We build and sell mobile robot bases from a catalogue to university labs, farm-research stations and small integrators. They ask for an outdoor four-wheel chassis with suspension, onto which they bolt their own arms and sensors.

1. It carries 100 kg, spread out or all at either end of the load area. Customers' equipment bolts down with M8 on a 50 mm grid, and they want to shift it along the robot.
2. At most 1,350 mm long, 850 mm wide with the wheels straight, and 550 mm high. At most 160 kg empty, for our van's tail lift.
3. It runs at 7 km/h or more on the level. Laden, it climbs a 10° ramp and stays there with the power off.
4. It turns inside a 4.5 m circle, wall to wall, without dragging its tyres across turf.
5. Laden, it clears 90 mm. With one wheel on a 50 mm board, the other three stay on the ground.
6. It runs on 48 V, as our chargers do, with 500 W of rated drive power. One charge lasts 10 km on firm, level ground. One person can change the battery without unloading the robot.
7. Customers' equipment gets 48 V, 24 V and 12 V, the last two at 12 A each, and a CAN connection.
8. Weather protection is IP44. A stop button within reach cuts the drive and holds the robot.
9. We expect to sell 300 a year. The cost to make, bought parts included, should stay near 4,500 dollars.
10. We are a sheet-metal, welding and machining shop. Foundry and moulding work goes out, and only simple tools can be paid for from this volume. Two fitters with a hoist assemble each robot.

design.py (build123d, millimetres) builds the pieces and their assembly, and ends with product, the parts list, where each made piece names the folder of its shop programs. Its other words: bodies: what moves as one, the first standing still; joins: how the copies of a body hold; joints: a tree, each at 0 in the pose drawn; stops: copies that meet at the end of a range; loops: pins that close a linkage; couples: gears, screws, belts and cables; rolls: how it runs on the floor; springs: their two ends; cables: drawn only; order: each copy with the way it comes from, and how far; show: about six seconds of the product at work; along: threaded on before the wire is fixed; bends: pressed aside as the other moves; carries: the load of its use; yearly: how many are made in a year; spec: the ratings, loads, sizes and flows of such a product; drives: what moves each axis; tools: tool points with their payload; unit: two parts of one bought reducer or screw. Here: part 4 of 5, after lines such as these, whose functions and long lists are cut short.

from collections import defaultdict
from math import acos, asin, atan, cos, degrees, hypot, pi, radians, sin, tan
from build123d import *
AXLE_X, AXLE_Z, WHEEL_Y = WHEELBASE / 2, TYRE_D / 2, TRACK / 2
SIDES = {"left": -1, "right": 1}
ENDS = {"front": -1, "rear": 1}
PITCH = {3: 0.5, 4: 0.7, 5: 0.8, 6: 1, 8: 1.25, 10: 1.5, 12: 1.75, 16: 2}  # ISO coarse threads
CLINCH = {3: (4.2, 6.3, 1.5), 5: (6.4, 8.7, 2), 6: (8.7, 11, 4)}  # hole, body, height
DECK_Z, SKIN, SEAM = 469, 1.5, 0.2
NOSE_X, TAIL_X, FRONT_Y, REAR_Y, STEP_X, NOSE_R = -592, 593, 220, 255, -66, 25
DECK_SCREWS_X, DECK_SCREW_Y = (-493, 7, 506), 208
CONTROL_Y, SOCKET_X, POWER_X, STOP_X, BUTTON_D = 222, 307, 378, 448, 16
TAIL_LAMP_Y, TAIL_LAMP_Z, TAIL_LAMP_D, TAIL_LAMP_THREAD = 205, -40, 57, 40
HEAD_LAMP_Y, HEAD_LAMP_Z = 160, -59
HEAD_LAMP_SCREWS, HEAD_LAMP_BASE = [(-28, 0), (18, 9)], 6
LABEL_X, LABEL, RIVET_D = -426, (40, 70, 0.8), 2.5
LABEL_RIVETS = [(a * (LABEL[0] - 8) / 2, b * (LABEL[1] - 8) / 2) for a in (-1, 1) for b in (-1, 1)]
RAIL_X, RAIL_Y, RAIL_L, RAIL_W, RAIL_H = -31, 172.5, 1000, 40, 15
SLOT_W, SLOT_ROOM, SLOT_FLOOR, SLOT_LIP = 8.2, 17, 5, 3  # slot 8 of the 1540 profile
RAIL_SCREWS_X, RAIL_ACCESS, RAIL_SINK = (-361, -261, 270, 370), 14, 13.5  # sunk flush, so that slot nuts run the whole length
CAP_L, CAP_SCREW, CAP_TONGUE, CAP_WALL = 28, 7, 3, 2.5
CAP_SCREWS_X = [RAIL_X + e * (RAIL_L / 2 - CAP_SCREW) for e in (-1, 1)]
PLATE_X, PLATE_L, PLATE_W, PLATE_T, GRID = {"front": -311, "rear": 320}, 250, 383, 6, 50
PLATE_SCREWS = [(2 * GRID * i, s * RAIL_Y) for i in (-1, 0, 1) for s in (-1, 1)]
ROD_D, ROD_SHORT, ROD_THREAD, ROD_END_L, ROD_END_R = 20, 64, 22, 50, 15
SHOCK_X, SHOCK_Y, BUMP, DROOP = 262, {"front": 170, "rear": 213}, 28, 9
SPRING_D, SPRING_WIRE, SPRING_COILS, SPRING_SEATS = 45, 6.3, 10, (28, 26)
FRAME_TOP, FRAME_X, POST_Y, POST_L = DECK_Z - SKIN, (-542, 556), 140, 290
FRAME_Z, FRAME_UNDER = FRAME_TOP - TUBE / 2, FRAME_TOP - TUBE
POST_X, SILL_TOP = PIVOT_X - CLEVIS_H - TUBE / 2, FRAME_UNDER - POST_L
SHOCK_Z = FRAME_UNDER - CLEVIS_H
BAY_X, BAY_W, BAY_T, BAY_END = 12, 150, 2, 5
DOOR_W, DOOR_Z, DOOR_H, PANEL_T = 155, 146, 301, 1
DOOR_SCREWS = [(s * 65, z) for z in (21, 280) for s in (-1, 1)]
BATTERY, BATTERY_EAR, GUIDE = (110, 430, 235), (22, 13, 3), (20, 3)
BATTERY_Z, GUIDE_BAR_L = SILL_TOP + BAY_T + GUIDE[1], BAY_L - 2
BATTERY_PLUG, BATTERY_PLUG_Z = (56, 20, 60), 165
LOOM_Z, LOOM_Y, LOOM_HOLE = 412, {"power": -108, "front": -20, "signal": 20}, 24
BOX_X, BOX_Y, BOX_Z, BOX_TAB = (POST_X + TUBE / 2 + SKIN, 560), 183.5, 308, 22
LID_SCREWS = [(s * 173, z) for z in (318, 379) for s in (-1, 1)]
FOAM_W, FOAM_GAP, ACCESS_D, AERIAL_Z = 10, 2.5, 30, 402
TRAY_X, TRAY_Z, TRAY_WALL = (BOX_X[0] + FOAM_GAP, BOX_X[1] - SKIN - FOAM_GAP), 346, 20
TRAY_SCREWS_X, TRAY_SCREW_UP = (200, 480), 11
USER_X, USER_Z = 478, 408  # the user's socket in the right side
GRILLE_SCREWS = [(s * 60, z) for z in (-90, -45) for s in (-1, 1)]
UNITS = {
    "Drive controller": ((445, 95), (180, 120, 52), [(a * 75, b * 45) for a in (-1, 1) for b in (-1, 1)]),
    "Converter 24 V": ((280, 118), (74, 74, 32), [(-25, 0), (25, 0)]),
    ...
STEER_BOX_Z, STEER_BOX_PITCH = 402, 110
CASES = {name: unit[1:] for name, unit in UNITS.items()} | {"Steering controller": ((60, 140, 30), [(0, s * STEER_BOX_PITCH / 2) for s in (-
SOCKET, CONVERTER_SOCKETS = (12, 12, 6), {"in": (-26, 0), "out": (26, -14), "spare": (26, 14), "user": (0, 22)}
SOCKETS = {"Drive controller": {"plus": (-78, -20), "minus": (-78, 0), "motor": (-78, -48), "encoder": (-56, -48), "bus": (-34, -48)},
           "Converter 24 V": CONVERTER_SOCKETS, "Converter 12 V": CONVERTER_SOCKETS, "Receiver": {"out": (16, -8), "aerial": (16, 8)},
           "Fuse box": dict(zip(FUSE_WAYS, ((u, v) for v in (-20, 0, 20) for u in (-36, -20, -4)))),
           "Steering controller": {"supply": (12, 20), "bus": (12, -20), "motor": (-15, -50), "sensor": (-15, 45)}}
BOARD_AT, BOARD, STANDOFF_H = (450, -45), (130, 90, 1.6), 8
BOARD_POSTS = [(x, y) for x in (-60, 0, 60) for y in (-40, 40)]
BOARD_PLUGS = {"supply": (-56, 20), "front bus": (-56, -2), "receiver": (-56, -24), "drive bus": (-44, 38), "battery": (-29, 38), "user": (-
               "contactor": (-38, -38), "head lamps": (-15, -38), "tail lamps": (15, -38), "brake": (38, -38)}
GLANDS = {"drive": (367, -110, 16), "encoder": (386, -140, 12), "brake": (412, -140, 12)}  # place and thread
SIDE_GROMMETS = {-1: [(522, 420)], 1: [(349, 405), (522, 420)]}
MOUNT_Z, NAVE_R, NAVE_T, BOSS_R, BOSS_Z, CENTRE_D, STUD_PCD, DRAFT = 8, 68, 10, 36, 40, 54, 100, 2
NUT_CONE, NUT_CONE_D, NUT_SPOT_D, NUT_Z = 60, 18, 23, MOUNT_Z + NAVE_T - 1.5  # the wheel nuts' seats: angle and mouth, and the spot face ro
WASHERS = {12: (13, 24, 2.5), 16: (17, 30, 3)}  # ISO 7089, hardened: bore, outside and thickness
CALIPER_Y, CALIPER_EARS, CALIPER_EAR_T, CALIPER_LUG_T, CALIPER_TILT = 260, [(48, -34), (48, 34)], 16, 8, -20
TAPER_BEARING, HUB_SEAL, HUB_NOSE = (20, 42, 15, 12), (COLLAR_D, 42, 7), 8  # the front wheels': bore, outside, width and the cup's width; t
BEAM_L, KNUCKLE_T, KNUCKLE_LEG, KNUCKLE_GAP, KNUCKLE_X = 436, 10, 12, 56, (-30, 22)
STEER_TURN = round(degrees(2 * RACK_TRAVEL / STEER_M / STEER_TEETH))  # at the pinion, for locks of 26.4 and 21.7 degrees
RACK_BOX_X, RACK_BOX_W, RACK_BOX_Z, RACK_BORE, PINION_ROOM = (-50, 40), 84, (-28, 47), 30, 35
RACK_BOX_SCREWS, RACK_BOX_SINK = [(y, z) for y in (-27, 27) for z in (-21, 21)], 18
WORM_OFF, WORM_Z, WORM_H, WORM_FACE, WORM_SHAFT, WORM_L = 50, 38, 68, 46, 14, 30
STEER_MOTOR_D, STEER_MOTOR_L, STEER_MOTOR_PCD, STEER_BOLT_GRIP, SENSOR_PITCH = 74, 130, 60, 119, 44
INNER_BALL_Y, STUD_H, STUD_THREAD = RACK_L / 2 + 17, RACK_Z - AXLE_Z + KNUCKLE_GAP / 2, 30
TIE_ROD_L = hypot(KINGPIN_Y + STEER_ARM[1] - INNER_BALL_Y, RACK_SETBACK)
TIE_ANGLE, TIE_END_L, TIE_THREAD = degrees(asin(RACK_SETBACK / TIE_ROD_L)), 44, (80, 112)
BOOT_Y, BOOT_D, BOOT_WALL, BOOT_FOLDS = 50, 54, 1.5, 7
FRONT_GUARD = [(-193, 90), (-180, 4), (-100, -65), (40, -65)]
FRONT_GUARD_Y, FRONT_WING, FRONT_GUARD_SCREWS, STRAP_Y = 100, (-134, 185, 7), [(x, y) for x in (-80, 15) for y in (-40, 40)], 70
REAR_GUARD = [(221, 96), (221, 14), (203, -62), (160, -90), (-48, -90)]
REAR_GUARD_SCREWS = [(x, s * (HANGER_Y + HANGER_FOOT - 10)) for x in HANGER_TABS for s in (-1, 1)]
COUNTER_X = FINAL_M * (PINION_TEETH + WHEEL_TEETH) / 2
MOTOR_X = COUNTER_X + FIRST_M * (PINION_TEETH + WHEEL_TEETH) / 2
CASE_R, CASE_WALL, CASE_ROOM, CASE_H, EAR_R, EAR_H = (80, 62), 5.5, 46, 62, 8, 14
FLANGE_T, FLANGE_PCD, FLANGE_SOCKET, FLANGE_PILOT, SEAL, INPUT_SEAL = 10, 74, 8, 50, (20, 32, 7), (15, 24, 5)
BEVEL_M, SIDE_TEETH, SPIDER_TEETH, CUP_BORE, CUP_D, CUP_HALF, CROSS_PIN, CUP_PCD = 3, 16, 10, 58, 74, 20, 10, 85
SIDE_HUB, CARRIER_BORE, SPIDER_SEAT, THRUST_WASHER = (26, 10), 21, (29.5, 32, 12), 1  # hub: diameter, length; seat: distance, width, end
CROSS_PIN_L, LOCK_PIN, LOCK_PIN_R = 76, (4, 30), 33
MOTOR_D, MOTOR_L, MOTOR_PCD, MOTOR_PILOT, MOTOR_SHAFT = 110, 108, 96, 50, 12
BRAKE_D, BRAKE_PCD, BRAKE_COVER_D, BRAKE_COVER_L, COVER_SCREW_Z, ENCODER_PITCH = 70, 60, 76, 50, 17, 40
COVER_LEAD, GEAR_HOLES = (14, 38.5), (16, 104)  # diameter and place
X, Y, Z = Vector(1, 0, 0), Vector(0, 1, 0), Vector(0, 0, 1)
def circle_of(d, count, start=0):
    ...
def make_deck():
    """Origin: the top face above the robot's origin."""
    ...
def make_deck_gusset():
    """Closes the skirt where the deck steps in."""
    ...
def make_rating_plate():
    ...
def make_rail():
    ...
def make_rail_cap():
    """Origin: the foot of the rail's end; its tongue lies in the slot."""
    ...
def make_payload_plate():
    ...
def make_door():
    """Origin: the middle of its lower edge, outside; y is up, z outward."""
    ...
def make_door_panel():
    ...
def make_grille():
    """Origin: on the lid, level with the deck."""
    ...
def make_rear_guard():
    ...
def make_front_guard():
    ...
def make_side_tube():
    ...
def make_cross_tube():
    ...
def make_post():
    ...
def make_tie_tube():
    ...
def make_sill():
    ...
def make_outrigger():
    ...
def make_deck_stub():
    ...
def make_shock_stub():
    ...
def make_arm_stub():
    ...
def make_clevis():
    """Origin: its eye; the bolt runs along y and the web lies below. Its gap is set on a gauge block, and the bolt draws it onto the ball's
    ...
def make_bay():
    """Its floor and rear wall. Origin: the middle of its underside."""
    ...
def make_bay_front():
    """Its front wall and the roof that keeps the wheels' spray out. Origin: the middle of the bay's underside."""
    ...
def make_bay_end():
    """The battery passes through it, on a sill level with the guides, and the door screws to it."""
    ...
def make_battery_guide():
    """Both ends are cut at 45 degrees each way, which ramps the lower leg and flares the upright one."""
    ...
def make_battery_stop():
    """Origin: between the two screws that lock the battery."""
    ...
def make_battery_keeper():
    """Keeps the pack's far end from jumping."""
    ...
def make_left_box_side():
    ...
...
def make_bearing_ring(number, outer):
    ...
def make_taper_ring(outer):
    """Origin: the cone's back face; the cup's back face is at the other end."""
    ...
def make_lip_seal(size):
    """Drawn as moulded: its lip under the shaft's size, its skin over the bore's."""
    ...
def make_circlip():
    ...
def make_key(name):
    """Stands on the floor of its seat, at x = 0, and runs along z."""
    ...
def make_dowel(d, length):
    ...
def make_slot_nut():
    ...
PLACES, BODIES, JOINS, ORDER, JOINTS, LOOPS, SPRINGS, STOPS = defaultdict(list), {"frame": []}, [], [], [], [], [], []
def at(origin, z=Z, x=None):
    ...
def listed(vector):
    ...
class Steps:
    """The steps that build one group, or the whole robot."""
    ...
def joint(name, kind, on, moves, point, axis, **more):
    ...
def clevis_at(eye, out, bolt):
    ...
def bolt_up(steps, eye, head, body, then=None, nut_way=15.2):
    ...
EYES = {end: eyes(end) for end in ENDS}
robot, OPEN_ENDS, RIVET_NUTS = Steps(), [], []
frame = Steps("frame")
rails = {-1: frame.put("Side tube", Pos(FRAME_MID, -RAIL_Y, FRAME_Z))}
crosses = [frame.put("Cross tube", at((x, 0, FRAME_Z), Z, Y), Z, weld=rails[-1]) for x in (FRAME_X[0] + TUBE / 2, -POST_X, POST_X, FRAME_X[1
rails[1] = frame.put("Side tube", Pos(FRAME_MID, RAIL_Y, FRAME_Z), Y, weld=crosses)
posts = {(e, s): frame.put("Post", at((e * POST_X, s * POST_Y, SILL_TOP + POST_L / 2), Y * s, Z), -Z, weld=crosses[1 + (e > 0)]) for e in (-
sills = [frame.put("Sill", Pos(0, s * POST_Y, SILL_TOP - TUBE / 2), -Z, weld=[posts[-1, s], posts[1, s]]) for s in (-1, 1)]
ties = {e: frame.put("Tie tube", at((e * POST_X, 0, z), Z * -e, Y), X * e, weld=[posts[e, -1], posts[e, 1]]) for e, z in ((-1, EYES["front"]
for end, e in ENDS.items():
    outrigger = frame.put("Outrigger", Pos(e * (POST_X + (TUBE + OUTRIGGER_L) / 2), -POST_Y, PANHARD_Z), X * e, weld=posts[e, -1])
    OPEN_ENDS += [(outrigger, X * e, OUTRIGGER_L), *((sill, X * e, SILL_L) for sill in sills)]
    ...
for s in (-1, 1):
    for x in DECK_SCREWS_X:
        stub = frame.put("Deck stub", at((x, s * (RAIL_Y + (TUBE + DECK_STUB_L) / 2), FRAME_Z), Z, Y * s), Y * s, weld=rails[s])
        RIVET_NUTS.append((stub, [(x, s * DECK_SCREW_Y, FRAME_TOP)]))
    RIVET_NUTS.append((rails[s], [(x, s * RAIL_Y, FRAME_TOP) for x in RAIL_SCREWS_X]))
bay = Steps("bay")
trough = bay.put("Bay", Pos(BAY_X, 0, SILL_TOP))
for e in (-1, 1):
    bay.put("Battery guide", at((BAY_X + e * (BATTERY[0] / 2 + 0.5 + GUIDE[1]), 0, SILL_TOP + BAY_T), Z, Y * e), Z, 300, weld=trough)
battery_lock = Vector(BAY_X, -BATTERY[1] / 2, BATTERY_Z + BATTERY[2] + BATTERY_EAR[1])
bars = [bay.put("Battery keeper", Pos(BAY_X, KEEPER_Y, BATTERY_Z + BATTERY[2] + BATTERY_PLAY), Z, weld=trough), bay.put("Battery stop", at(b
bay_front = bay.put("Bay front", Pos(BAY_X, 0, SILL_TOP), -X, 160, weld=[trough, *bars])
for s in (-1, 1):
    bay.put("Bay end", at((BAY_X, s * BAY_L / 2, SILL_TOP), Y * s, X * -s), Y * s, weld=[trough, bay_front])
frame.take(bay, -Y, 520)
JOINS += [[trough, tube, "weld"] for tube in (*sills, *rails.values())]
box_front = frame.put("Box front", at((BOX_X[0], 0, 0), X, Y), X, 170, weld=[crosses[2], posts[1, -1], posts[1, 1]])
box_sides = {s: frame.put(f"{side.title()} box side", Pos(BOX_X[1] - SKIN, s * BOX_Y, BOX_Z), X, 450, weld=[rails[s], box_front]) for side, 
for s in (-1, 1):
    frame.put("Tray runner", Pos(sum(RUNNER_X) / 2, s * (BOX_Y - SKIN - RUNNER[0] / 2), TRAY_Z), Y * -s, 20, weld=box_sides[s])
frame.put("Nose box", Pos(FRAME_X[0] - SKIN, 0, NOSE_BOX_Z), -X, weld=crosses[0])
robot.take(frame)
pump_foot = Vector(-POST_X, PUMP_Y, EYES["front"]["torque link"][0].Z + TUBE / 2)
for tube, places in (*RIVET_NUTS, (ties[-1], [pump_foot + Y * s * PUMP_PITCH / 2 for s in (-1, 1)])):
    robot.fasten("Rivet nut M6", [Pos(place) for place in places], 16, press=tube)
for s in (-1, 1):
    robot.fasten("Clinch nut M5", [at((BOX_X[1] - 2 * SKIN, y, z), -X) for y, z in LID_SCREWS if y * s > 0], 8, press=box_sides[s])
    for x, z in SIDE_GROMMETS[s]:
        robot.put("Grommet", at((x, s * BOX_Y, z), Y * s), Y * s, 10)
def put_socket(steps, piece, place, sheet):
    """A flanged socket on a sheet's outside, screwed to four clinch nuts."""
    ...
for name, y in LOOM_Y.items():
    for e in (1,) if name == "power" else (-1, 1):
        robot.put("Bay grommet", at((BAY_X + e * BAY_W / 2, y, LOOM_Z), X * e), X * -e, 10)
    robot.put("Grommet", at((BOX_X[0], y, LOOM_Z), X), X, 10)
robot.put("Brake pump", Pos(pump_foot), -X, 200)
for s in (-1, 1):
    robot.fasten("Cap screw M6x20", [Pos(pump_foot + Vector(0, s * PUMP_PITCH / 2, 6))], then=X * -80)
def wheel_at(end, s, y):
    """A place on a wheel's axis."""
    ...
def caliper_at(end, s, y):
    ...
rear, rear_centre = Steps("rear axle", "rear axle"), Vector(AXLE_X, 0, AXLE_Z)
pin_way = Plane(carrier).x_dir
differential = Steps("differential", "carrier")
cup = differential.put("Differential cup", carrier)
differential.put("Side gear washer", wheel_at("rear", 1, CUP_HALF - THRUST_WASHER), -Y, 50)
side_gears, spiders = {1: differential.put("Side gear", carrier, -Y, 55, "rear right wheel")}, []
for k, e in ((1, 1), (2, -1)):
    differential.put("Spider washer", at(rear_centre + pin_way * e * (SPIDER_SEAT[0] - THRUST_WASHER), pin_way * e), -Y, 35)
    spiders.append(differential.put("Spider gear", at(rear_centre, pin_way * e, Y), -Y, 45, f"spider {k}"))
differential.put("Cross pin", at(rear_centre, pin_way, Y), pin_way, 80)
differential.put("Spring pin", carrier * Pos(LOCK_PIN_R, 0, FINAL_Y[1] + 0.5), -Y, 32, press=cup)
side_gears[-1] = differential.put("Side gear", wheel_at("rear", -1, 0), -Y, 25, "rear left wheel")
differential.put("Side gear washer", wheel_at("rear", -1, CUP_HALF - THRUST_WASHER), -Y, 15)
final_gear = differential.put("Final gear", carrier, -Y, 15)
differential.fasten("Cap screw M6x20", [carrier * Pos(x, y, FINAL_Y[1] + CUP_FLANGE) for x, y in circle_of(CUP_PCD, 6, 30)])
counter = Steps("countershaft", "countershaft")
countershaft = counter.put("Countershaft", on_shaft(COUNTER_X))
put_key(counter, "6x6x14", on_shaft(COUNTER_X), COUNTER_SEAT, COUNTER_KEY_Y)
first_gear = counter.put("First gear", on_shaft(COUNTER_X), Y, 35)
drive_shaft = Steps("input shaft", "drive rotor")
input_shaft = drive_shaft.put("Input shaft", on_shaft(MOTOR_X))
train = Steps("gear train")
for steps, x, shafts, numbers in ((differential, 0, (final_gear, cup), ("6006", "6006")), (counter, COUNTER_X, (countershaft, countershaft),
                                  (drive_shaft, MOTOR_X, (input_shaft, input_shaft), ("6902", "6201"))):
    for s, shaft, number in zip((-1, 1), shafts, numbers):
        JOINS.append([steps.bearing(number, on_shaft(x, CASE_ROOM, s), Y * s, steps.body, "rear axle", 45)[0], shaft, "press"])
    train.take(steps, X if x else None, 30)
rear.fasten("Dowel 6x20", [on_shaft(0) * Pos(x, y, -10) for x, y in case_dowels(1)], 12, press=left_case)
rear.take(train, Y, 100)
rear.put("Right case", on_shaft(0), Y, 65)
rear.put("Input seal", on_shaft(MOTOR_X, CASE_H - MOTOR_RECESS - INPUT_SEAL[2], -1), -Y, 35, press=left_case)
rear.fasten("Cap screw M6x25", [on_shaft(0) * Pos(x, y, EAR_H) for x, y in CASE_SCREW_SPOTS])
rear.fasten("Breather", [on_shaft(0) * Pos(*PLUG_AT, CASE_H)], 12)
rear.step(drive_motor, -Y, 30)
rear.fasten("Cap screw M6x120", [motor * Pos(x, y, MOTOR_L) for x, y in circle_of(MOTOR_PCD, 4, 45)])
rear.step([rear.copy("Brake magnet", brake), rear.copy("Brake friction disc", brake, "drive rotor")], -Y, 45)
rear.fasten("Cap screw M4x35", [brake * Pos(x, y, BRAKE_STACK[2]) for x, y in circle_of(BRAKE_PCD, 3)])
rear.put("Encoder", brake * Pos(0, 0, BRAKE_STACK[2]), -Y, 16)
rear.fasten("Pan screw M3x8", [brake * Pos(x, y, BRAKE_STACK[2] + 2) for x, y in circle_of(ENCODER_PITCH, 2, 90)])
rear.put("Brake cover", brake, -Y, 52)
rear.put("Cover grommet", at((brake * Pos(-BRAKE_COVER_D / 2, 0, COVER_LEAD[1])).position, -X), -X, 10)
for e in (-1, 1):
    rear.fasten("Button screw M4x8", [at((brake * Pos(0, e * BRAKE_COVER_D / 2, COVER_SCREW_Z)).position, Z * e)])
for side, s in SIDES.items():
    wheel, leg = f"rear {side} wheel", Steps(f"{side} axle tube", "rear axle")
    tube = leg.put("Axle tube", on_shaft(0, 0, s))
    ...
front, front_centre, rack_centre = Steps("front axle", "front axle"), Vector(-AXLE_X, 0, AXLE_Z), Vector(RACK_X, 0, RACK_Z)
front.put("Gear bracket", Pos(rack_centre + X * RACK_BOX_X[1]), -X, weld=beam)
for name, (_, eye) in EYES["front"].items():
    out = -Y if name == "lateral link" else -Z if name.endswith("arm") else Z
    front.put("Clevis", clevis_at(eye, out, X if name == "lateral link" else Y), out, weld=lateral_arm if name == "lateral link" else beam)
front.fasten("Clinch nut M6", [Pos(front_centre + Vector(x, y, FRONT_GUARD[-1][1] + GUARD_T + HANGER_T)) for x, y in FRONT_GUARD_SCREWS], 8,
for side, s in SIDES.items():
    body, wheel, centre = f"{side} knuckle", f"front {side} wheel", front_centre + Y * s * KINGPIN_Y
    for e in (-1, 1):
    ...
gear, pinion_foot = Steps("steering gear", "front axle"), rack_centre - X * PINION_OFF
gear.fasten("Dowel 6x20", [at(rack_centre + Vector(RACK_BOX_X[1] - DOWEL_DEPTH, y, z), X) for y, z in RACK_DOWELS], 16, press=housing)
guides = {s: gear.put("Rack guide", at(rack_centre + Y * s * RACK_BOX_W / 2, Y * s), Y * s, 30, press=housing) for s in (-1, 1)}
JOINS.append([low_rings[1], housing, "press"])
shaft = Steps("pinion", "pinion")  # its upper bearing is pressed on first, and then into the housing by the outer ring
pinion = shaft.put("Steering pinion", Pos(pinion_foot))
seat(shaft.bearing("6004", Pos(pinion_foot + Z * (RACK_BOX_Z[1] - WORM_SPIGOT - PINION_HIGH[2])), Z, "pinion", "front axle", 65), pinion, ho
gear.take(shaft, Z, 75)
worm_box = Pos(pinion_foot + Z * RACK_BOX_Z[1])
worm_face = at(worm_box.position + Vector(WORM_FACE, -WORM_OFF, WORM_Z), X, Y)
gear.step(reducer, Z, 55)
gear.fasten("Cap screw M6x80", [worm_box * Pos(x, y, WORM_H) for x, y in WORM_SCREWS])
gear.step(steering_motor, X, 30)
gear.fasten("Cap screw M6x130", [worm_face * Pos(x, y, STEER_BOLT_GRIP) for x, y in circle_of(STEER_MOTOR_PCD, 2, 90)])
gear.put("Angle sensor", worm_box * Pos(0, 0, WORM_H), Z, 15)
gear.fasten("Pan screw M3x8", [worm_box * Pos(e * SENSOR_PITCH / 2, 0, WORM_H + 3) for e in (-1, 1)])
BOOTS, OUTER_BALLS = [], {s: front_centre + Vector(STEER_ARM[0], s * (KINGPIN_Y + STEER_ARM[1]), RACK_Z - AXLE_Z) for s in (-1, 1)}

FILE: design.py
for side, s in SIDES.items():  # the inner joint is tightened while it is bare; the boot then slides over the rod, and the outer joint goes on last
    inner, outer, body = rack_centre + Y * s * INNER_BALL_Y, OUTER_BALLS[s], f"{side} tie rod"
    way = (outer - inner).normalized()
    on_rod = lambda along, out=1: at(inner + way * along, way * out, way.cross(Z) * -1)
    socket, rod = gear.copy("Tie rod socket", at(inner, Y * s), "rack"), gear.copy("Tie rod", on_rod(0), body)
    gear.step([socket, rod], Y * s, 20)
    gaiter = Steps(f"{side} boot", "front axle")
    boot = gaiter.put("Boot", at(rack_centre + Y * s * BOOT_Y, Y * s, -X), press=guides[s])
    gaiter.put("Boot clip", at(rack_centre + Y * s * (BOOT_Y + 4), Y * s, X), Y * -s, 15, clamp=boot)
    gear.take(gaiter, way, 190)
    jam_nut, rod_end = gear.put("Thin nut M12", on_rod(TIE_ROD_L - TIE_END_L, -1), way, 30, body), gear.copy("Tie rod end", on_rod(TIE_ROD_L), body)
    gear.step([rod_end, gear.copy("Ball stud", Pos(outer), f"{side} knuckle")], way, 25)
    BOOTS += [[boot, mover] for mover in (socket, rod, jam_nut, rod_end)]
    joint(body, "ball", "rack", body, inner, way)
    LOOPS.append({"between": [body, f"{side} knuckle"], "type": "ball", "at": listed(outer), "axis": listed(Z)})
front.take(gear, Z, 120)
front.fasten("Cap screw M6x80", [at(rack_centre + Vector(RACK_BOX_X[0] + RACK_BOX_SINK, y, z), -X) for y, z in RACK_BOX_SCREWS])
for side, s in SIDES.items():
    front.fasten("Lock nut M12", [at(OUTER_BALLS[s] - Z * (STUD_H + KNUCKLE_LEG), -Z)], 20, f"{side} knuckle")


def link_group(end, name, rod_piece, bolt):
    """A rod with a rod end and a lock nut at each end."""
    (a, b), body = EYES[end][name], f"{end} {name}"
    group, way, length = Steps(body, body), (b - a).normalized(), round((b - a).length) - ROD_SHORT
    group.put(rod_piece, at((a + b - way * length) / 2, way))
    for eye, inward, holder in ((a, way, "frame"), (b, -way, f"{end} axle")):
        tip = Steps(f"{body} end on the {holder}", body)
        tip.step([tip.copy("Rod end", clevis_at(eye, inward, bolt)), tip.copy("Rod end ball", at(eye, bolt), holder)])
        tip.put("Thin nut M12", at((a + b - inward * length) / 2, -inward), inward, 28)
        group.take(tip, -inward, 22)
    return group


def arm_group(end, name):
    (a, b), body = EYES[end][name], f"{end} {name}"
    group = Steps(body, body)
    arm = group.put("Trailing arm", at(a, Y, b - a))
    for eye, holder in ((a, "frame"), (b, f"{end} axle")):
        shell = group.copy("Bush shell", at(eye, Y))
        group.step([shell, group.copy("Bush ball", at(eye, Y), holder)], Y, 25)
        JOINS.append([shell, arm, "press"])
    return group


# the axles are hung on three links and a lateral link each, which leaves them bounce and roll
for (end, e), axle in zip(ENDS.items(), (front, rear)):
    links = {"left arm": arm_group(end, "left arm"), "right arm": arm_group(end, "right arm"), "torque link": link_group(end, "torque link", "Torque rod", Y)}
    heads = {"left arm": Y, "right arm": -Y, "torque link": -Y}
    for name, group in links.items():
        axle.take(group, X * -e, 40)
        bolt_up(axle, EYES[end][name][1], heads[name], f"{end} axle")
    robot.take(axle, X * e, 34, then=Z * -300)
    for name in links:  # the front arms' bolts turn their heads to the steered tyres
        bolt_up(robot, EYES[end][name][0], heads[name] * (e if name.endswith("arm") else 1), "frame")
    robot.take(link_group(end, "lateral link", f"{end.title()} lateral rod", X), Z, 40)
    for eye, body in zip(EYES[end]["lateral link"], ("frame", f"{end} axle")):
        bolt_up(robot, eye, X * -e, body)
    for name, (top, foot) in EYES[end].items():
        body, bolt = f"{end} {name}", X if name == "lateral link" else Y
        if name.endswith("damper"):
            up, rod, s = (top - foot).normalized(), body + " rod", SIDES[name.split()[0]]
            parts = [robot.copy("Damper body", clevis_at(foot, up, Y), body), robot.copy("Damper rod", clevis_at(top, -up, Y), rod),
                     robot.copy("Coil spring", at(foot + up * SPRING_SEATS[0], up), body), robot.copy("Damper ball", at(top, Y)), robot.copy("Damper ball", at(foot, Y), f"{end} axle")]
            robot.step(parts, Vector(-e, 0, -0.15).normalized(), *((34, Y * s * 45) if e < 0 else (120,)))
            bolt_up(robot, top, Y * s, "frame", nut_way=70)
            bolt_up(robot, foot, Y * s * e, f"{end} axle", Vector(e * 18, 0, 36))
            joint(rod, "ball", "frame", rod, top, Y)
            joint(f"{end} {name.split()[0]} spring", "slide", rod, body, foot, up, range=[-DROOP, BUMP])
            STOPS += [{"joint": JOINTS[-1]["name"], "at": travel, "between": parts[:2]} for travel in (-DROOP, BUMP)]
            SPRINGS.append({"copy": parts[2], "from": [body, listed(foot + up * SPRING_SEATS[0])], "to": [rod, listed(top - up * SPRING_SEATS[1])]})
        else:
            joint(body, "ball", "frame", body, top, bolt)
        if name == "left arm":
            joint(f"{end} axle", "ball", body, f"{end} axle", foot, bolt)
        else:
            LOOPS.append({"between": [body, f"{end} axle"], "type": "ball", "at": listed(foot), "axis": listed(bolt)})

for tube, out, length in OPEN_ENDS:
    piece, number = tube.split("-")
    robot.put("Tube plug", at(PLACES[piece][int(number) - 1].position + out * length / 2, out, Z), out, 12.5, press=tube)
joint("steering", "hinge", "front axle", "pinion", pinion_foot, Z, range=[-STEER_TURN, STEER_TURN])
joint("rack", "slide", "front axle", "rack", rack_centre, Y)
joint("steering rotor", "hinge", "front axle", "steering rotor", worm_face.position, X)
joint("rear drive", "hinge", "rear axle", "carrier", rear_centre, Y)
joint("countershaft", "hinge", "rear axle", "countershaft", rear_centre + X * COUNTER_X, Y)
joint("drive rotor", "hinge", "rear axle", "drive rotor", rear_centre + X * MOTOR_X, Y)
for side, s in SIDES.items():
    joint(f"rear {side} wheel", "hinge", "carrier", f"rear {side} wheel", rear_centre + Y * s * CASE_ROOM, Y)
for k, e in ((1, 1), (2, -1)):
    joint(f"spider {k}", "hinge", "carrier", f"spider {k}", rear_centre + pin_way * e * (CUP_HALF + 4), pin_way * e)

# the electrics
robot.put("Steering controller", at((FRAME_X[0], 0, STEER_BOX_Z), X, Z), X, 40)
robot.fasten("Button screw M5x8", [at((FRAME_X[0] - SKIN, s * STEER_BOX_PITCH / 2, STEER_BOX_Z), -X) for s in (-1, 1)])
drawer, TRAY_TOP = Steps("electrics"), TRAY_Z + SKIN
tray = drawer.put("Tray", Pos(TRAY_MID, 0, TRAY_Z))
for s in (-1, 1):
    drawer.fasten("Clinch nut M5", [at((x, s * (TRAY_Y - SKIN), TRAY_Z + TRAY_SCREW_UP), Y * -s) for x in TRAY_SCREWS_X], 8, press=tray)
board_posts = [(BOARD_AT[0] + x, BOARD_AT[1] + y) for x, y in BOARD_POSTS]
drawer.fasten("Standoff", [Pos(x, y, TRAY_Z) for x, y in board_posts], 10, press=tray)
for x, y, d in GLANDS.values():
    drawer.put(f"Gland M{d}", at((x, y, TRAY_Z), -Z), -Z, 12)
    drawer.fasten(f"Gland nut M{d}", [Pos(x, y, TRAY_TOP)], 10)
for e, x in zip((-1, 1), TRAY_X):
    drawer.put("Foam strip", at((x, 0, TRAY_Z + TRAY_WALL / 2), X * e, Y), X * e, 10, glue=tray)
for name, ((x, y), _, screws) in UNITS.items():
    drawer.put(name, Pos(x, y, TRAY_TOP), Z)
    drawer.fasten("Button screw M5x8", [at((x + u, y + v, TRAY_Z), -Z) for u, v in screws])
BOARD_TOP = TRAY_Z + STANDOFF_H + BOARD[2]
drawer.put("Control board", Pos(*BOARD_AT, TRAY_Z + STANDOFF_H), Z)
drawer.fasten("Pan screw M3x8", [Pos(x, y, BOARD_TOP) for x, y in board_posts])
for s in (-1, 1):
    robot.put("Blanking plug", at((SHOCK_X, s * (BOX_Y - SKIN), SHOCK_Z), Y * -s), Y * -s, 10)
robot.put("Foam strip", at((FRAME_X[1], 0, FRAME_Z), X, Y), X, 10, glue=crosses[-1])
robot.take(drawer, X, 440)
for s in (-1, 1):
    robot.fasten("Button screw M5x8", [at((x, s * BOX_Y, TRAY_Z + TRAY_SCREW_UP), Y * s) for x in TRAY_SCREWS_X])
tail = Steps("lid")
tail.put("Box lid", at((BOX_X[1], 0, DECK_Z), X, Y))
tail.put("Aerial", at((BOX_X[1], 0, AERIAL_Z), X), X, 12)
tail.fasten("Thin nut M6", [at((BOX_X[1] - SKIN, 0, AERIAL_Z), -X)], 10)
tail.put("Grille", Pos(BOX_X[1], 0, DECK_Z), X)
tail.fasten("Tapping screw 3.5x13", [at((BOX_X[1] - SKIN, y, DECK_Z + z), -X) for y, z in GRILLE_SCREWS])
robot.take(tail, X)
robot.fasten("Button screw M5x8", [at((BOX_X[1], y, z), X) for y, z in LID_SCREWS])
for end, centre, screws, guard in (("front", front_centre, FRONT_GUARD_SCREWS, FRONT_GUARD), ("rear", rear_centre, REAR_GUARD_SCREWS, REAR_GUARD)):
    robot.put(f"{end.title()} guard", Pos(centre), -Z, 200, f"{end} axle")
    robot.fasten("Button screw M6x12", [at(centre + Vector(x, y, guard[-1][1]), -Z) for x, y in screws], body=f"{end} axle")

# the deck with its lamps and buttons
top = Steps("deck")
deck = top.put("Deck", Pos(0, 0, DECK_Z))
for s in (-1, 1):
    out = Vector(-1, s, 0).normalized()
    top.put("Deck gusset", at((STEP_X - (REAR_Y - FRONT_Y) / 2, s * (REAR_Y + FRONT_Y) / 2, DECK_Z - SKIN), out, Z.cross(out)), -Z, weld=deck)
put_socket(top, "Charge socket", Pos(SOCKET_X, CONTROL_Y, DECK_Z), deck)
for name, x in (("Power button", POWER_X), ("Stop button", STOP_X)):
    top.put(name, Pos(x, CONTROL_Y, DECK_Z), Z, 40)
    top.fasten("Panel nut M16", [at((x, CONTROL_Y, FRAME_TOP), -Z)], 40)
for side, s in SIDES.items():
    top.put("Tail lamp", at((TAIL_X, s * TAIL_LAMP_Y, DECK_Z + TAIL_LAMP_Z), X), X, 25)
    top.fasten("Lamp nut", [at((TAIL_X - SKIN, s * TAIL_LAMP_Y, DECK_Z + TAIL_LAMP_Z), -X, Y)], 25)
    lamp = at((NOSE_X, s * HEAD_LAMP_Y, DECK_Z + HEAD_LAMP_Z), -X, -Y)
    top.step([top.copy(f"{side.title()} head lamp", lamp), top.copy(f"{side.title()} lens", lamp)], -X, 20)
    top.fasten("Button screw M4x6", [lamp * Pos(-s * u, v, -SKIN) * Rot(180, 0, 0) for u, v in HEAD_LAMP_SCREWS], 30)
top.put("Rating plate", Pos(LABEL_X, 0, DECK_Z), Z)
top.fasten("Rivet", [Pos(LABEL_X + x, y, DECK_Z + LABEL[2]) for x, y in LABEL_RIVETS], 8)
robot.take(top, Z, 130)
robot.fasten("Button screw M6x16", [Pos(x, s * DECK_SCREW_Y, DECK_Z) for x in DECK_SCREWS_X for s in (-1, 1)])
for s in (-1, 1):
    robot.put("Rail", Pos(RAIL_X, s * RAIL_Y, DECK_Z), Z, 20)
    robot.fasten("Countersunk screw M6x20", [Pos(x, s * RAIL_Y, DECK_Z + SLOT_FLOOR) for x in RAIL_SCREWS_X], 32)
    for end, e in ENDS.items():
        nuts = [robot.copy("Slot nut", Pos(PLATE_X[end] + x, s * RAIL_Y, DECK_Z + RAIL_H - SLOT_LIP)) for x, y in PLATE_SCREWS if y > 0]
        robot.step(nuts, X * e, 340)
        robot.put("Rail cap", at((RAIL_X + e * RAIL_L / 2, s * RAIL_Y, DECK_Z), Z, X * e), X * e, 20)
    robot.fasten("Cap screw M4x8", [Pos(x, s * RAIL_Y, DECK_Z + SLOT_FLOOR + CAP_TONGUE) for x in CAP_SCREWS_X], 25)
PLATE_TOP = DECK_Z + RAIL_H + PLATE_T
for end, e in ENDS.items():
    place = at((PLATE_X[end], 0, PLATE_TOP), Z, X * e)
    robot.put("Payload plate", place, Z, 20)
    robot.fasten("Countersunk screw M8x14", [place * Pos(x, y) for x, y in PLATE_SCREWS])

# battery, doors and wheels
robot.put("Battery", Pos(BAY_X, 0, BATTERY_Z), -Y, 500)

robot.fasten("Cap screw M6x10", [at(battery_lock + Vector(s * BATTERY[0] / 4, -BATTERY_EAR[2], 0), -Y) for s in (-1, 1)])
for side, s in SIDES.items():
    place, group = at((BAY_X, s * REAR_Y, DOOR_Z), Y * s, X * -s), Steps(f"{side} door")
    group.put("Door panel", place, Y * s, weld=group.put("Door", place))  # spot welded
    robot.take(group, Y * s, 80)
    robot.fasten("Button screw M5x8", [place * Pos(u, v, PANEL_T * (v > DOOR_H / 2)) for u, v in DOOR_SCREWS])
TYRES = {}
for end in ENDS:
    for side, s in SIDES.items():
        body, place = f"{end} {side} wheel", wheel_at(end, s, WHEEL_Y)
        group = Steps(body, body)
        rim = group.put("Rim", place)
        group.put("Valve", place * VALVE_SEAT.location, Plane(place * VALVE_SEAT.location).z_dir, 30, snap=rim)
        TYRES[body] = group.put("Tyre", place, Y * s, 120, press=rim)
        group.put("Centre cap", place * Pos(0, 0, BOSS_Z + 1), Y * s, 15, press=rim)
        robot.take(group, Y * s, 100)
        robot.fasten("Wheel nut M10", [place * Pos(x, y, NUT_Z) for x, y in circle_of(STUD_PCD, 4, 45)], 30, body)
ORDER += robot.steps


# ---------------------------------------------------------------- cables and brake hoses
# Each lead ends in a keyed plug. The ties that hold the loom to tray and tubes, and the slack that lets the tray be drawn out, are left out
CABLES, FREE = [], "free"


def cable(d, colour, *corners):
    """A run through corners (x, y, z), each rounded to a little over three diameters. A fourth value names the body that holds it; at a FREE one it hangs in a slack bow."""
    spots, bodies = [Vector(*tuple(c)[:3]) for c in corners], [(*c, "frame")[3] for c in corners]
    ways = [(b - a).normalized() for a, b in zip(spots, spots[1:])]
    through = [[bodies[0], listed(spots[0]), listed(ways[0])]]
    for spot, body, before, after in zip(spots[1:], bodies[1:], ways, ways[1:]):
        reach = 3.3 * d * tan(radians(before.get_angle(after) / 2))
        if body != FREE:
            through += [[body, listed(spot - before * reach), listed(before)], [body, listed(spot + after * reach), listed(after)]][reach < 0.1:]
    CABLES.append({"d": d, "finish": f"{colour} rubber", "through": through + [[bodies[-1], listed(spots[-1]), listed(ways[-1])]]})


def socket_of(unit, name):
    return (PLACES[unit][0] * Pos(*SOCKETS[unit][name], CASES[unit][0][2] + SOCKET[2])).position


def plug(name, shift=0):
    return Vector(BOARD_AT[0] + BOARD_PLUGS[name][0] + shift, BOARD_AT[1] + BOARD_PLUGS[name][1], BOARD_TOP)


def rise(foot, z):
    """The two corners by which a cable leaves an upright socket."""
    return foot, (foot.X, foot.Y, z)


def hoop(d, colour, start, end, z):
    cable(d, colour, *rise(start, z), *rise(end, z)[::-1])


def loom(name, across, up, *xs):
    """Corners in line with one row of grommets through the box's front and the bay."""
    return [(x, LOOM_Y[name] + across, LOOM_Z + up) for x in xs]


fuse, drive, steer = (lambda name, unit=unit: socket_of(unit, name) for unit in ("Fuse box", "Drive controller", "Steering controller"))
(relay_x, relay_y), (_, _, relay_h), _ = UNITS["Contactor"]
relay_in, relay_out = (Vector(relay_x + e * 13, relay_y, TRAY_TOP + relay_h) for e in (-1, 1))
pack = Vector(BAY_X, -(BATTERY[1] + BATTERY_PLUG[1]) / 2, BATTERY_Z + BATTERY_PLUG_Z + BATTERY_PLUG[2] / 2)


def from_pack(x, y, across, up):
    """Corners from the battery's socket, over its stop, to the power row's grommets."""
    foot, z = pack + Vector(x, y, 0), LOOM_Z + up
    return *rise(foot, z + 10), (foot.X, -185, z + 10), (foot.X, -150, z), *loom("power", across, up, foot.X)


# 48 V
for colour, pole, e in (("red", "plus", -1), ("black", "minus", 1)):
    lane = -163 + e * 4.5
    cable(6.5, colour, *from_pack(-e * 8, 0, e * 4, 0), *loom("power", e * 4, 0, 180 + 2 * e), (245 + 2 * e, lane, LOOM_Z), (fuse(pole).X - 32, lane, LOOM_Z), *rise(fuse(pole), LOOM_Z)[::-1])
hoop(6.5, "red", fuse("drive plus"), relay_in, 436)
hoop(6.5, "red", relay_out + Y * 3, drive("plus"), 432)
hoop(6.5, "black", fuse("drive minus"), drive("minus"), 434)
hoop(4, "red", relay_out - Y * 3, fuse("switched"), 432)
cable(6, "black", *rise(fuse("steering"), 412), (225, -50, 412), *loom("front", -3, 3.5, 170, -420), steer("supply") + X * 40, steer("supply"))
for volts, z in (("12 V", 404), ("24 V", 408)):
    hoop(4.5, "black", fuse(volts), socket_of(f"Converter {volts}", "in"), z)
# the control board
hoop(4.5, "black", socket_of("Converter 12 V", "out"), plug("supply"), 402)
hoop(3, "black", socket_of("Receiver", "out"), plug("receiver"), 382)
cable(2, "black", *rise(socket_of("Receiver", "aerial"), 380), (400, 14, 380), (500, 14, 380), (BOX_X[1] - 30, 0, AERIAL_Z), (BOX_X[1] - 9, 0, AERIAL_Z))
hoop(4, "black", plug("drive bus"), drive("bus"), 422)
hoop(3, "black", plug("contactor"), Vector(relay_x + 22, relay_y + 26, TRAY_TOP + 12), 372)
cable(4, "black", *rise(plug("battery"), 374), (235, -66, 374), *loom("power", 0, -6.5, 155), *from_pack(18, -2, 0, -6.5)[::-1])
# the rear axle
(gx, gy, _), motor_x, below = GLANDS["drive"], AXLE_X + MOTOR_X, TRAY_Z - 27
cable(9, "black", *rise(drive("motor"), 440), (gx, gy, 440), (gx, gy, below), (gx, gy, AXLE_Z + 60, FREE), (gx, gy - 25, AXLE_Z, FREE), (motor_x - 70, gy - 25, AXLE_Z, "rear axle"),
      (motor_x - MOTOR_D / 2 + 1.5, gy - 25, AXLE_Z, "rear axle"))
hole_y = -CASE_H - MOTOR_L - COVER_LEAD[1]
for name, start, z, e, end in (("encoder", drive("encoder"), 420, 1, (motor_x - 15.8, hole_y)), ("brake", plug("brake"), 394, -1, (motor_x - 20, hole_y + 8))):
    (gx, gy, _), level, hole = GLANDS[name], AXLE_Z + e * 2, Vector(motor_x - BRAKE_COVER_D / 2 + 2, hole_y)
    before = hole * 1.6 - Vector(*end) * 0.6
    cable(3.5, "black", *rise(start, z), (gx, gy, z), (gx, gy, below), (gx, gy, level + 60, FREE), (before.X - 45, before.Y + 11 * (e - 1) / 2, level, FREE),
          (before.X, before.Y, level, "rear axle"), (*end, level, "rear axle"))
# buttons, sockets and tail lamps
gx, gz = SIDE_GROMMETS[1][0]


def to_deck(u, v, x, y, depth):
    """Corners from the right grommet, at (u, v) in its bore, up to a fitting in the deck."""
    return (gx + u, 140, gz + v), (gx + u, CONTROL_Y + y, gz + v), (x, CONTROL_Y + y, gz + v), (x, CONTROL_Y + y, DECK_Z - depth)


def to_user(foot, z, u, v):
    """Corners from an upright socket, over the drive controller, to the back of the user's socket."""
    return *rise(foot, z), (USER_X + u, 75, z), (USER_X + u, 135, USER_Z + v), (USER_X + u, BOX_Y - 18, USER_Z + v)


cable(4, "black", *rise(plug("stop"), 404), (gx + 5.5, 20, 404), *to_deck(5.5, -3, STOP_X, 0, 34))
cable(3, "black", *from_pack(0, -5, -3, 6.5), *loom("power", -3, 6.5, 160), (215, -75, 426), (gx + 5.5, 60, 426), *to_deck(5.5, 3, POWER_X, 0, 30))
cable(5, "black", *from_pack(-18, 0, 2, 6.3), *loom("power", 2, 6.3, 155), (208, -66, 430), (gx - 4, 68, 430), *to_deck(-4, 0, SOCKET_X, 0, 18))
cable(4, "black", *to_user(plug("user"), 428, 3.5, -3.5))
cable(5, "black", *to_user(fuse("user"), 436, 3.5, 3.5))
cable(5, "black", *to_user(socket_of("Converter 12 V", "user"), 450, -3.5, -3.5))
cable(5, "black", *to_user(socket_of("Converter 24 V", "out"), 456, -3.5, 3.5))
for s in (-1, 1):
    gx, gz = SIDE_GROMMETS[s][-1]
    cable(3, "black", *rise(plug("tail lamps", 2 * s), gz), (gx, s * 150, gz), (gx, s * TAIL_LAMP_Y, gz), (TAIL_X - 20, s * TAIL_LAMP_Y, DECK_Z + TAIL_LAMP_Z - 4))
# to the nose
for s in (-1, 1):
    lamp = Vector(NOSE_X, s * (HEAD_LAMP_Y - 8), DECK_Z + HEAD_LAMP_Z + 5)
    cable(3, "black", *rise(plug("head lamps", 2 * s), 388 + 2 * s), *loom("signal", 2.5 * s, 6, 150), *loom("signal", 2.5 * s, 6, -250), (-400, lamp.Y, 426), lamp + X * 90, lamp)
cable(4, "black", *rise(plug("front bus", 2.5), 382), *loom("signal", 5, 0.5, 155, -420), steer("bus") + X * 40, steer("bus"))
pump_back = pump_foot + Vector(-39, -14, 95)
cable(4, "black", *rise(plug("front bus", -2.5), 374), *loom("signal", -5, 0.5, 145, -185), pump_back + Vector(-41, 0, -12), pump_back - Z * 12)
cable(4.5, "black", *rise(socket_of("Converter 12 V", "spare"), 418), (210, -6, 418), *loom("front", 4.5, 1.5, 160, -172), pump_back - X * 28, pump_back)
steer_side, sensor_side = worm_face.position + Vector(95, STEER_MOTOR_D / 2, 0), worm_box.position + Vector(12, -12, WORM_H + 12)
cable(6, "black", steer("motor"), steer("motor") + X * 20, (*(steer("motor") + X * 60), FREE), (*(steer_side + Y * 60), FREE), (*(steer_side + Y * 12), "front axle"), (*steer_side, "front axle"))
cable(3.5, "black", steer("sensor"), steer("sensor") + X * 40, (*(steer("sensor") + X * 90), FREE), (*(sensor_side + Vector(40, -10, 0)), FREE), (*(sensor_side + Vector(8, -2, 0)), "front axle"),
      (*sensor_side, "front axle"))
# brake hoses
for (side, s), row in zip(SIDES.items(), ("front", "signal")):
    outlet, inlet, body = pump_foot + Vector(-36, 39 * s, 30), (caliper_at("front", s, CALIPER_Y) * Pos(84, 0, -17)).position + Z * 18, f"{side} knuckle"
    clip = inlet + Vector(-44, 0, 34)  # near the kingpin, so that steering hardly pulls on it
    cable(5, "black", outlet, (outlet.X, s * 112, outlet.Z), (outlet.X, s * 112, outlet.Z + 70, FREE), (*(clip + Z * 70), FREE),
          (*clip, body), (*(inlet + Z * 34), body), (*inlet, body))
    outlet, inlet, way = pump_foot + Vector(7, 22 + 11 * s, 46), (caliper_at("rear", s, CALIPER_Y) * Pos(84, 0, -22)).position, Vector(POST_X + 2, s * 95, 330)
    cable(5, "black", outlet, *loom(row, 0, -6, outlet.X, way.X), (way.X, LOOM_Y[row], way.Z + 30), way, way - Z * 50, (way.X, way.Y, 230, FREE), (AXLE_X - 70, way.Y, 232, FREE),
          (AXLE_X - 20, way.Y, 242, "rear axle"), (inlet.X, way.Y, 262, "rear axle"), (inlet.X, s * 200, inlet.Z, "rear axle"), (*inlet, "rear axle"))

# Every screw in a tapped hole or a rivet nut is set with medium threadlocker, the wheel studs with a strong one; those of the doors and the battery go in dry.
SCREWS = {"Bolt M10x45": "ISO4017", "Wheel stud M10x30": "ISO4017", "Pan screw M3x8": "ISO7045", "Tapping screw 3.5x13": "TAPPING", "Countersunk screw M8x14": "ISO10642",
          "Countersunk screw M6x20": "ISO10642"}
SCREWS |= {name: "ISO4762" if name.startswith("Cap") else "ISO7380" for name in PLACES if name.startswith(("Cap screw", "Button screw"))}
SCREWS = {name: f"{standard} {name.split()[-1]}" for name, standard in SCREWS.items()}
NUT_NAMES = {"Lock nut M10": "ISO7040 M10", "Lock nut M12": "ISO7040 M12", "Lock nut M16": "ISO7040 M16", "Thin nut M6": "ISO4035 M6", "Thin nut M12": "ISO4035 M12",
             "Gland nut M12": "ISO4035 M12x1.5", "Gland nut M16": "ISO4035 M16x1.5", "Panel nut M16": "ISO4035 M16x1"}


def copies(name, piece):
    return [place * piece for place in PLACES[name]]


if __name__ == "__main__":
    assembly = Compound(children=[
        *copies("Side tube", make_side_tube()),  # Side tube
        *copies("Cross tube", make_cross_tube()),  # Cross tube
        *copies("Post", make_post()),  # Post
        *copies("Sill", make_sill()),  # Sill
        *copies("Tie tube", make_tie_tube()),  # Tie tube
        *copies("Outrigger", make_outrigger()),  # Outrigger
        *copies("Clevis", make_clevis()),  # Clevis
        *copies("Arm stub", make_arm_stub()),  # Arm stub
        *copies("Shock stub", make_shock_stub()),  # Shock stub
        *copies("Deck stub", make_deck_stub()),  # Deck stub
        *copies("Bay", make_bay()),  # Bay
        *copies("Battery guide", make_battery_guide()),  # Battery guide
        *copies("Bay front", make_bay_front()),  # Bay front
        *copies("Battery keeper", make_battery_keeper()),  # Battery keeper
        *copies("Battery stop", make_battery_stop()),  # Battery stop
        *copies("Bay end", make_bay_end()),  # Bay end
        *copies("Box front", make_box_front()),  # Box front
        *copies("Left box side", make_left_box_side()),  # Left box side
        *copies("Right box side", make_right_box_side()),  # Right box side
        *copies("Tray runner", make_tray_runner()),  # Tray runner
        *copies("Nose box", make_nose_box()),  # Nose box
        *copies("Rivet nut M6", make_rivet_nut()),  # Rivet nut M6
        *copies("Clinch nut M5", make_clinch_nut(5)),  # Clinch nut M5
        *copies("Grommet", make_grommet(SKIN)),  # Grommet
        *copies("Bay grommet", make_grommet(BAY_T)),  # Bay grommet
        *copies("Brake pump", make_brake_pump()),  # Brake pump
        *copies("Cap screw M6x20", make_screw(SCREWS["Cap screw M6x20"])),  # Cap screw M6x20
        *copies("Differential cup", make_differential_cup()),  # Differential cup
        *copies("Side gear", make_side_gear()),  # Side gear
        *copies("Spider gear", make_spider_gear()),  # Spider gear
        *copies("Cross pin", make_cross_pin()),  # Cross pin
        *copies("Spring pin", make_ring(LOCK_PIN[0] - 1.6, LOCK_PIN[0] + 0.08, LOCK_PIN[1])),  # Spring pin
        *copies("Side gear washer", make_ring(SIDE_HUB[0] + 0.2, 36, THRUST_WASHER)),  # Side gear washer
        *copies("Spider washer", make_ring(CROSS_PIN + 0.2, 20, THRUST_WASHER)),  # Spider washer
        *copies("Final gear", make_final_gear()),  # Final gear
        *copies("Countershaft", make_countershaft()),  # Countershaft
        *copies("Key 6x6x14", make_key("6x6x14")),  # Key 6x6x14
        *copies("First gear", make_first_gear()),  # First gear
        *copies("Left case", make_left_case()),  # Left case
        *copies("Bearing 6006 inner", make_bearing_ring("6006", False)),  # Bearing 6006 inner
        *copies("Bearing 6006 outer", make_bearing_ring("6006", True)),  # Bearing 6006 outer
        *copies("Bearing 6202 inner", make_bearing_ring("6202", False)),  # Bearing 6202 inner
        *copies("Bearing 6202 outer", make_bearing_ring("6202", True)),  # Bearing 6202 outer
        *copies("Right case", make_right_case()),  # Right case
        *copies("Bearing 6201 inner", make_bearing_ring("6201", False)),  # Bearing 6201 inner
        *copies("Bearing 6201 outer", make_bearing_ring("6201", True)),  # Bearing 6201 outer
        *copies("Bearing 6902 inner", make_bearing_ring("6902", False)),  # Bearing 6902 inner
        *copies("Bearing 6902 outer", make_bearing_ring("6902", True)),  # Bearing 6902 outer
        *copies("Dowel 6x20", make_dowel(6, 20)),  # Dowel 6x20
        *copies("Input shaft", make_input_shaft()),  # Input shaft
        *copies("Cap screw M6x25", make_screw(SCREWS["Cap screw M6x25"])),  # Cap screw M6x25
        *copies("Breather", make_breather()),  # Breather
        *copies("Input seal", make_lip_seal(INPUT_SEAL)),  # Input seal
        *copies("Key 4x4x16", make_key("4x4x16")),  # Key 4x4x16
        *copies("Drive stator", make_drive_stator()),  # Drive stator
        *copies("Drive rotor", make_drive_rotor()),  # Drive rotor
        *copies("Cap screw M6x120", make_screw(SCREWS["Cap screw M6x120"])),  # Cap screw M6x120
        *copies("Brake magnet", make_brake_magnet()),  # Brake magnet
        *copies("Brake friction disc", make_brake_disc_hub()),  # Brake friction disc
        *copies("Cap screw M4x35", make_screw(SCREWS["Cap screw M4x35"])),  # Cap screw M4x35
        *copies("Encoder", make_encoder()),  # Encoder
        *copies("Pan screw M3x8", make_screw(SCREWS["Pan screw M3x8"])),  # Pan screw M3x8
        *copies("Brake cover", make_brake_cover()),  # Brake cover
        *copies("Cover grommet", make_grommet(3.7, COVER_LEAD[0])),  # Cover grommet
        *copies("Button screw M4x8", make_screw(SCREWS["Button screw M4x8"])),  # Button screw M4x8
        *copies("Axle tube", make_axle_tube()),  # Axle tube
        *copies("Caliper lug", make_caliper_lug()),  # Caliper lug
        *copies("Spring lug", make_spring_lug()),  # Spring lug
        *copies("Left guard hanger", make_left_guard_hanger()),  # Left guard hanger
        *copies("Axle flange", make_axle_flange()),  # Axle flange
        *copies("Clinch nut M6", make_clinch_nut(6)),  # Clinch nut M6
        *copies("Lip seal", make_lip_seal(SEAL)),  # Lip seal
        *copies("Cap screw M8x25", make_screw(SCREWS["Cap screw M8x25"])),  # Cap screw M8x25
        *copies("Half shaft", make_half_shaft()),  # Half shaft
        *copies("Bearing 6004 inner", make_bearing_ring("6004", False)),  # Bearing 6004 inner
        *copies("Bearing 6004 outer", make_bearing_ring("6004", True)),  # Bearing 6004 outer
        *copies("Circlip", make_circlip()),  # Circlip
        *copies("Key 6x6x32", make_key("6x6x32")),  # Key 6x6x32
        *copies("Rear hub", make_rear_hub()),  # Rear hub
        *copies("Hub spacer", make_hub_spacer()),  # Hub spacer
        *copies("Washer M16", make_ring(*WASHERS[16])),  # Washer M16
        *copies("Wheel stud M10x30", make_screw(SCREWS["Wheel stud M10x30"])),  # Wheel stud M10x30
        *copies("Brake disc", make_brake_disc()),  # Brake disc
        *copies("Button screw M6x16", make_screw(SCREWS["Button screw M6x16"])),  # Button screw M6x16
        *copies("Lock nut M16", make_nut(NUT_NAMES["Lock nut M16"])),  # Lock nut M16
        *copies("Caliper spacer", make_caliper_spacer()),  # Caliper spacer
        *copies("Caliper", make_caliper()),  # Caliper
        *copies("Cap screw M8x40", make_screw(SCREWS["Cap screw M8x40"])),  # Cap screw M8x40
        *copies("Rear lateral arm", make_rear_lateral_arm()),  # Rear lateral arm
        *copies("Link lug", make_link_lug()),  # Link lug
        *copies("Right guard hanger", make_right_guard_hanger()),  # Right guard hanger
        *copies("Beam", make_beam()),  # Beam
        *copies("Kingpin boss", make_kingpin_boss()),  # Kingpin boss
        *copies("Gear bracket", make_gear_bracket()),  # Gear bracket
        *copies("Guard strap", make_guard_strap()),  # Guard strap
        *copies("Front lateral arm", make_front_lateral_arm()),  # Front lateral arm
        *copies("Kingpin bush", make_kingpin_bush()),  # Kingpin bush
        *copies("Grease nipple", make_grease_nipple()),  # Grease nipple
        *copies("Knuckle web", make_knuckle_web()),  # Knuckle web
        *copies("Steering arm", make_steering_arm()),  # Steering arm
        *copies("Knuckle top", make_knuckle_top()),  # Knuckle top
        *copies("Spindle", make_spindle()),  # Spindle

        *copies("Kingpin", make_kingpin()),  # Kingpin
        *copies("Washer M12", make_ring(*WASHERS[12])),  # Washer M12
        *copies("Lock nut M12", make_nut(NUT_NAMES["Lock nut M12"])),  # Lock nut M12
        *copies("Front hub", make_front_hub()),  # Front hub
        *copies("Bearing 32004 inner", make_taper_ring(False)),  # Bearing 32004 inner
        *copies("Bearing 32004 outer", make_taper_ring(True)),  # Bearing 32004 outer
        *copies("Hub seal", make_lip_seal(HUB_SEAL)),  # Hub seal
        *copies("Bearing spacer", make_bearing_spacer()),  # Bearing spacer
        *copies("Grease cap", make_grease_cap()),  # Grease cap
        *copies("Rack housing", make_rack_housing()),  # Rack housing
        *copies("Rack guide", make_rack_guide()),  # Rack guide
        *copies("Bearing 6001 inner", make_bearing_ring("6001", False)),  # Bearing 6001 inner
        *copies("Bearing 6001 outer", make_bearing_ring("6001", True)),  # Bearing 6001 outer
        *copies("Rack", make_rack()),  # Rack
        *copies("Steering pinion", make_steering_pinion()),  # Steering pinion
        *copies("Key 5x5x25", make_key("5x5x25")),  # Key 5x5x25
        *copies("Worm housing", make_worm_box()),  # Worm housing
        *copies("Worm wheel", make_worm_wheel()),  # Worm wheel
        *copies("Worm", make_worm()),  # Worm
        *copies("Cap screw M6x80", make_screw(SCREWS["Cap screw M6x80"])),  # Cap screw M6x80
        *copies("Steering stator", make_steering_stator()),  # Steering stator
        *copies("Steering rotor", make_steering_rotor()),  # Steering rotor
        *copies("Cap screw M6x130", make_screw(SCREWS["Cap screw M6x130"])),  # Cap screw M6x130
        *copies("Angle sensor", make_angle_sensor()),  # Angle sensor
        *copies("Boot", make_boot()),  # Boot
        *copies("Boot clip", make_boot_clip()),  # Boot clip
        *copies("Tie rod socket", make_tie_socket()),  # Tie rod socket
        *copies("Tie rod", make_tie_rod()),  # Tie rod
        *copies("Tie rod end", make_tie_rod_end()),  # Tie rod end
        *copies("Ball stud", make_ball_stud()),  # Ball stud
        *copies("Trailing arm", make_trailing_arm()),  # Trailing arm
        *copies("Bush shell", make_bush_shell()),  # Bush shell
        *copies("Bush ball", make_pivot_ball()),  # Bush ball
        *copies("Torque rod", make_torque_rod()),  # Torque rod
        *copies("Rod end", make_rod_end()),  # Rod end
        *copies("Rod end ball", make_pivot_ball()),  # Rod end ball
        *copies("Thin nut M12", make_nut(NUT_NAMES["Thin nut M12"])),  # Thin nut M12
        *copies("Bolt M10x45", make_screw(SCREWS["Bolt M10x45"])),  # Bolt M10x45
        *copies("Lock nut M10", make_nut(NUT_NAMES["Lock nut M10"])),  # Lock nut M10
        *copies("Front lateral rod", make_front_lateral_rod()),  # Front lateral rod
        *copies("Damper body", make_damper_body()),  # Damper body
        *copies("Damper rod", make_damper_rod()),  # Damper rod
        *copies("Coil spring", make_coil_spring()),  # Coil spring
        *copies("Damper ball", make_pivot_ball()),  # Damper ball
        *copies("Rear lateral rod", make_rear_lateral_rod()),  # Rear lateral rod
        *copies("Tube plug", make_tube_plug()),  # Tube plug
        *copies("Steering controller", make_steering_controller()),  # Steering controller
        *copies("Button screw M5x8", make_screw(SCREWS["Button screw M5x8"])),  # Button screw M5x8
        *copies("Tray", make_tray()),  # Tray
        *copies("Standoff", make_ring(3, CLINCH[3][0], STANDOFF_H)),  # Standoff
        *copies("Gland M16", make_gland(16)),  # Gland M16
        *copies("Gland nut M16", make_nut(NUT_NAMES["Gland nut M16"])),  # Gland nut M16
        *copies("Gland M12", make_gland(12)),  # Gland M12
        *copies("Gland nut M12", make_nut(NUT_NAMES["Gland nut M12"])),  # Gland nut M12
        *copies("Foam strip", make_foam_strip()),  # Foam strip
        *copies("Drive controller", make_drive_controller()),  # Drive controller
        *copies("Converter 24 V", make_converter()),  # Converter 24 V
        *copies("Converter 12 V", make_converter()),  # Converter 12 V
        *copies("Contactor", make_contactor()),  # Contactor
        *copies("Fuse box", make_fuse_box()),  # Fuse box
        *copies("Receiver", make_receiver()),  # Receiver
        *copies("Control board", make_control_board()),  # Control board
        *copies("Blanking plug", make_grommet(SKIN, ACCESS_D, True)),  # Blanking plug
        *copies("Box lid", make_box_lid()),  # Box lid
        *copies("Aerial", make_aerial()),  # Aerial
        *copies("Thin nut M6", make_nut(NUT_NAMES["Thin nut M6"])),  # Thin nut M6
        *copies("Grille", make_grille()),  # Grille
        *copies("Tapping screw 3.5x13", make_screw(SCREWS["Tapping screw 3.5x13"])),  # Tapping screw 3.5x13
        *copies("Front guard", make_front_guard()),  # Front guard
        *copies("Button screw M6x12", make_screw(SCREWS["Button screw M6x12"])),  # Button screw M6x12
        *copies("Rear guard", make_rear_guard()),  # Rear guard
        *copies("Deck", make_deck()),  # Deck
        *copies("Deck gusset", make_deck_gusset()),  # Deck gusset
        *copies("Clinch nut M3", make_clinch_nut(3)),  # Clinch nut M3
        *copies("User socket", make_flanged_socket()),  # User socket
        *copies("Charge socket", make_flanged_socket()),  # Charge socket
        *copies("Power button", make_power_button()),  # Power button
        *copies("Panel nut M16", make_nut(NUT_NAMES["Panel nut M16"])),  # Panel nut M16
        *copies("Stop button", make_stop_button()),  # Stop button
        *copies("Tail lamp", make_tail_lamp()),  # Tail lamp
        *copies("Lamp nut", make_lamp_nut()),  # Lamp nut
        *copies("Left head lamp", head_lamp(1, False)),  # Left head lamp
        *copies("Left lens", head_lamp(1, True)),  # Left lens
        *copies("Button screw M4x6", make_screw(SCREWS["Button screw M4x6"])),  # Button screw M4x6
        *copies("Right head lamp", head_lamp(-1, False)),  # Right head lamp
        *copies("Right lens", head_lamp(-1, True)),  # Right lens
        *copies("Rating plate", make_rating_plate()),  # Rating plate
        *copies("Rivet", make_rivet()),  # Rivet
        *copies("Rail", make_rail()),  # Rail
        *copies("Countersunk screw M6x20", make_screw(SCREWS["Countersunk screw M6x20"])),  # Countersunk screw M6x20
        *copies("Slot nut", make_slot_nut()),  # Slot nut
        *copies("Rail cap", make_rail_cap()),  # Rail cap
        *copies("Cap screw M4x8", make_screw(SCREWS["Cap screw M4x8"])),  # Cap screw M4x8
        *copies("Payload plate", make_payload_plate()),  # Payload plate
        *copies("Countersunk screw M8x14", make_screw(SCREWS["Countersunk screw M8x14"])),  # Countersunk screw M8x14
        *copies("Battery", make_battery()),  # Battery
        *copies("Cap screw M6x10", make_screw(SCREWS["Cap screw M6x10"])),  # Cap screw M6x10
        *copies("Door", make_door()),  # Door
        *copies("Door panel", make_door_panel()),  # Door panel
        *copies("Rim", make_rim()),  # Rim
        *copies("Valve", make_valve()),  # Valve
        *copies("Tyre", make_tyre()),  # Tyre
        *copies("Centre cap", make_centre_cap()),  # Centre cap
        *copies("Wheel nut M10", make_wheel_nut()),  # Wheel nut M10
    ])


def made(name, material, finish, **more):
    return {name: {"folder": name.lower().replace(" ", "_"), "material": material, "finish": finish, **more}}


def bought(name, what, finish, material, grams=None, **more):
    return {name: {"bought": what, "finish": finish, "material": material, **({"grams": grams} if grams else {}), **more}}


def thread(d, start, end, male=False, pitch=None):
    return {"male": male, "d": d, "pitch": pitch or PITCH[d], "from": list(start), "to": list(end)}


def threads_at(d, places, z0, z1):
    return [thread(d, (x, y, z0), (x, y, z1)) for x, y in places]


STEEL, SHEET, GEAR_STEEL, ALLOY, CAST = "mild steel S235", "steel DC01", "case-hardening steel 16MnCr5", "aluminium 6061-T6", "aluminium A356"
BLACK, WHITE, GREY, ZINC = "#1c1d1f paint", "#f2f2f2 paint", "#55585a paint", "zinc steel"
PIECES = {}
for material, finish, names in (
        (STEEL, BLACK, ("Side tube", "Cross tube", "Post", "Sill", "Tie tube", "Outrigger", "Deck stub", "Shock stub", "Arm stub", "Clevis", "Bay end", "Battery guide", "Battery stop",
                        "Battery keeper", "Tray runner", "Beam", "Kingpin boss", "Gear bracket", "Guard strap", "Axle tube", "Axle flange", "Spring lug", "Link lug",
                        "Caliper lug", "Left guard hanger", "Right guard hanger", "Torque rod", "Front lateral rod", "Rear lateral rod")),
        (STEEL, GREY, ("Trailing arm",)),
        ("structural steel S355", BLACK, ("Front lateral arm", "Rear lateral arm")),
        ("structural steel S355", GREY, ("Spindle", "Knuckle web", "Knuckle top", "Steering arm")),
        (SHEET, BLACK, ("Bay", "Bay front", "Left box side", "Right box side", "Box front", "Box lid", "Tray", "Nose box", "Front guard", "Rear guard")),
        (SHEET, WHITE, ("Deck", "Deck gusset", "Door", "Door panel")),
        (GEAR_STEEL, "steel", ("Final gear", "First gear", "Countershaft", "Input shaft", "Steering pinion", "Cross pin")),
        ("alloy steel 42CrMo4", "blackened steel", ("Half shaft", "Rack")),
        ("alloy steel 42CrMo4", ZINC, ("Kingpin",)),
        ("steel C45", "blackened steel", ("Differential cup",)),
        ("steel C45", ZINC, ("Rear hub",)),
        ("free-cutting steel 11SMnPb30", ZINC, ("Bearing spacer", "Caliper spacer", "Hub spacer")),
        ("stainless steel 420", "stainless steel", ("Brake disc",)),
        ("phosphor bronze", "bronze", ("Kingpin bush", "Rack guide")),
        (ALLOY, "aluminium", ("Front hub", "Grease cap", "Rack housing")),
        (ALLOY, GREY, ("Brake cover",)),
        (ALLOY, "#202226 paint", ("Payload plate",)),
        (ALLOY, "chrome", ("Centre cap",)),
        ("aluminium 5052-H32", "aluminium", ("Rating plate",)),
        ("aluminium 6063-T6", "aluminium", ("Rail",)),
        (CAST, "chrome", ("Rim",)),
        (CAST, GREY, ("Left case", "Right case")),
        ("ASA", "black plastic", ("Rail cap", "Grille")),
        ("FR4", "green plastic", ("Control board",))):
    for name in names:
        PIECES |= made(name, material, finish)
PIECES |= {name: {"bought": standard, "finish": ZINC} for name, standard in (SCREWS | NUT_NAMES).items()}
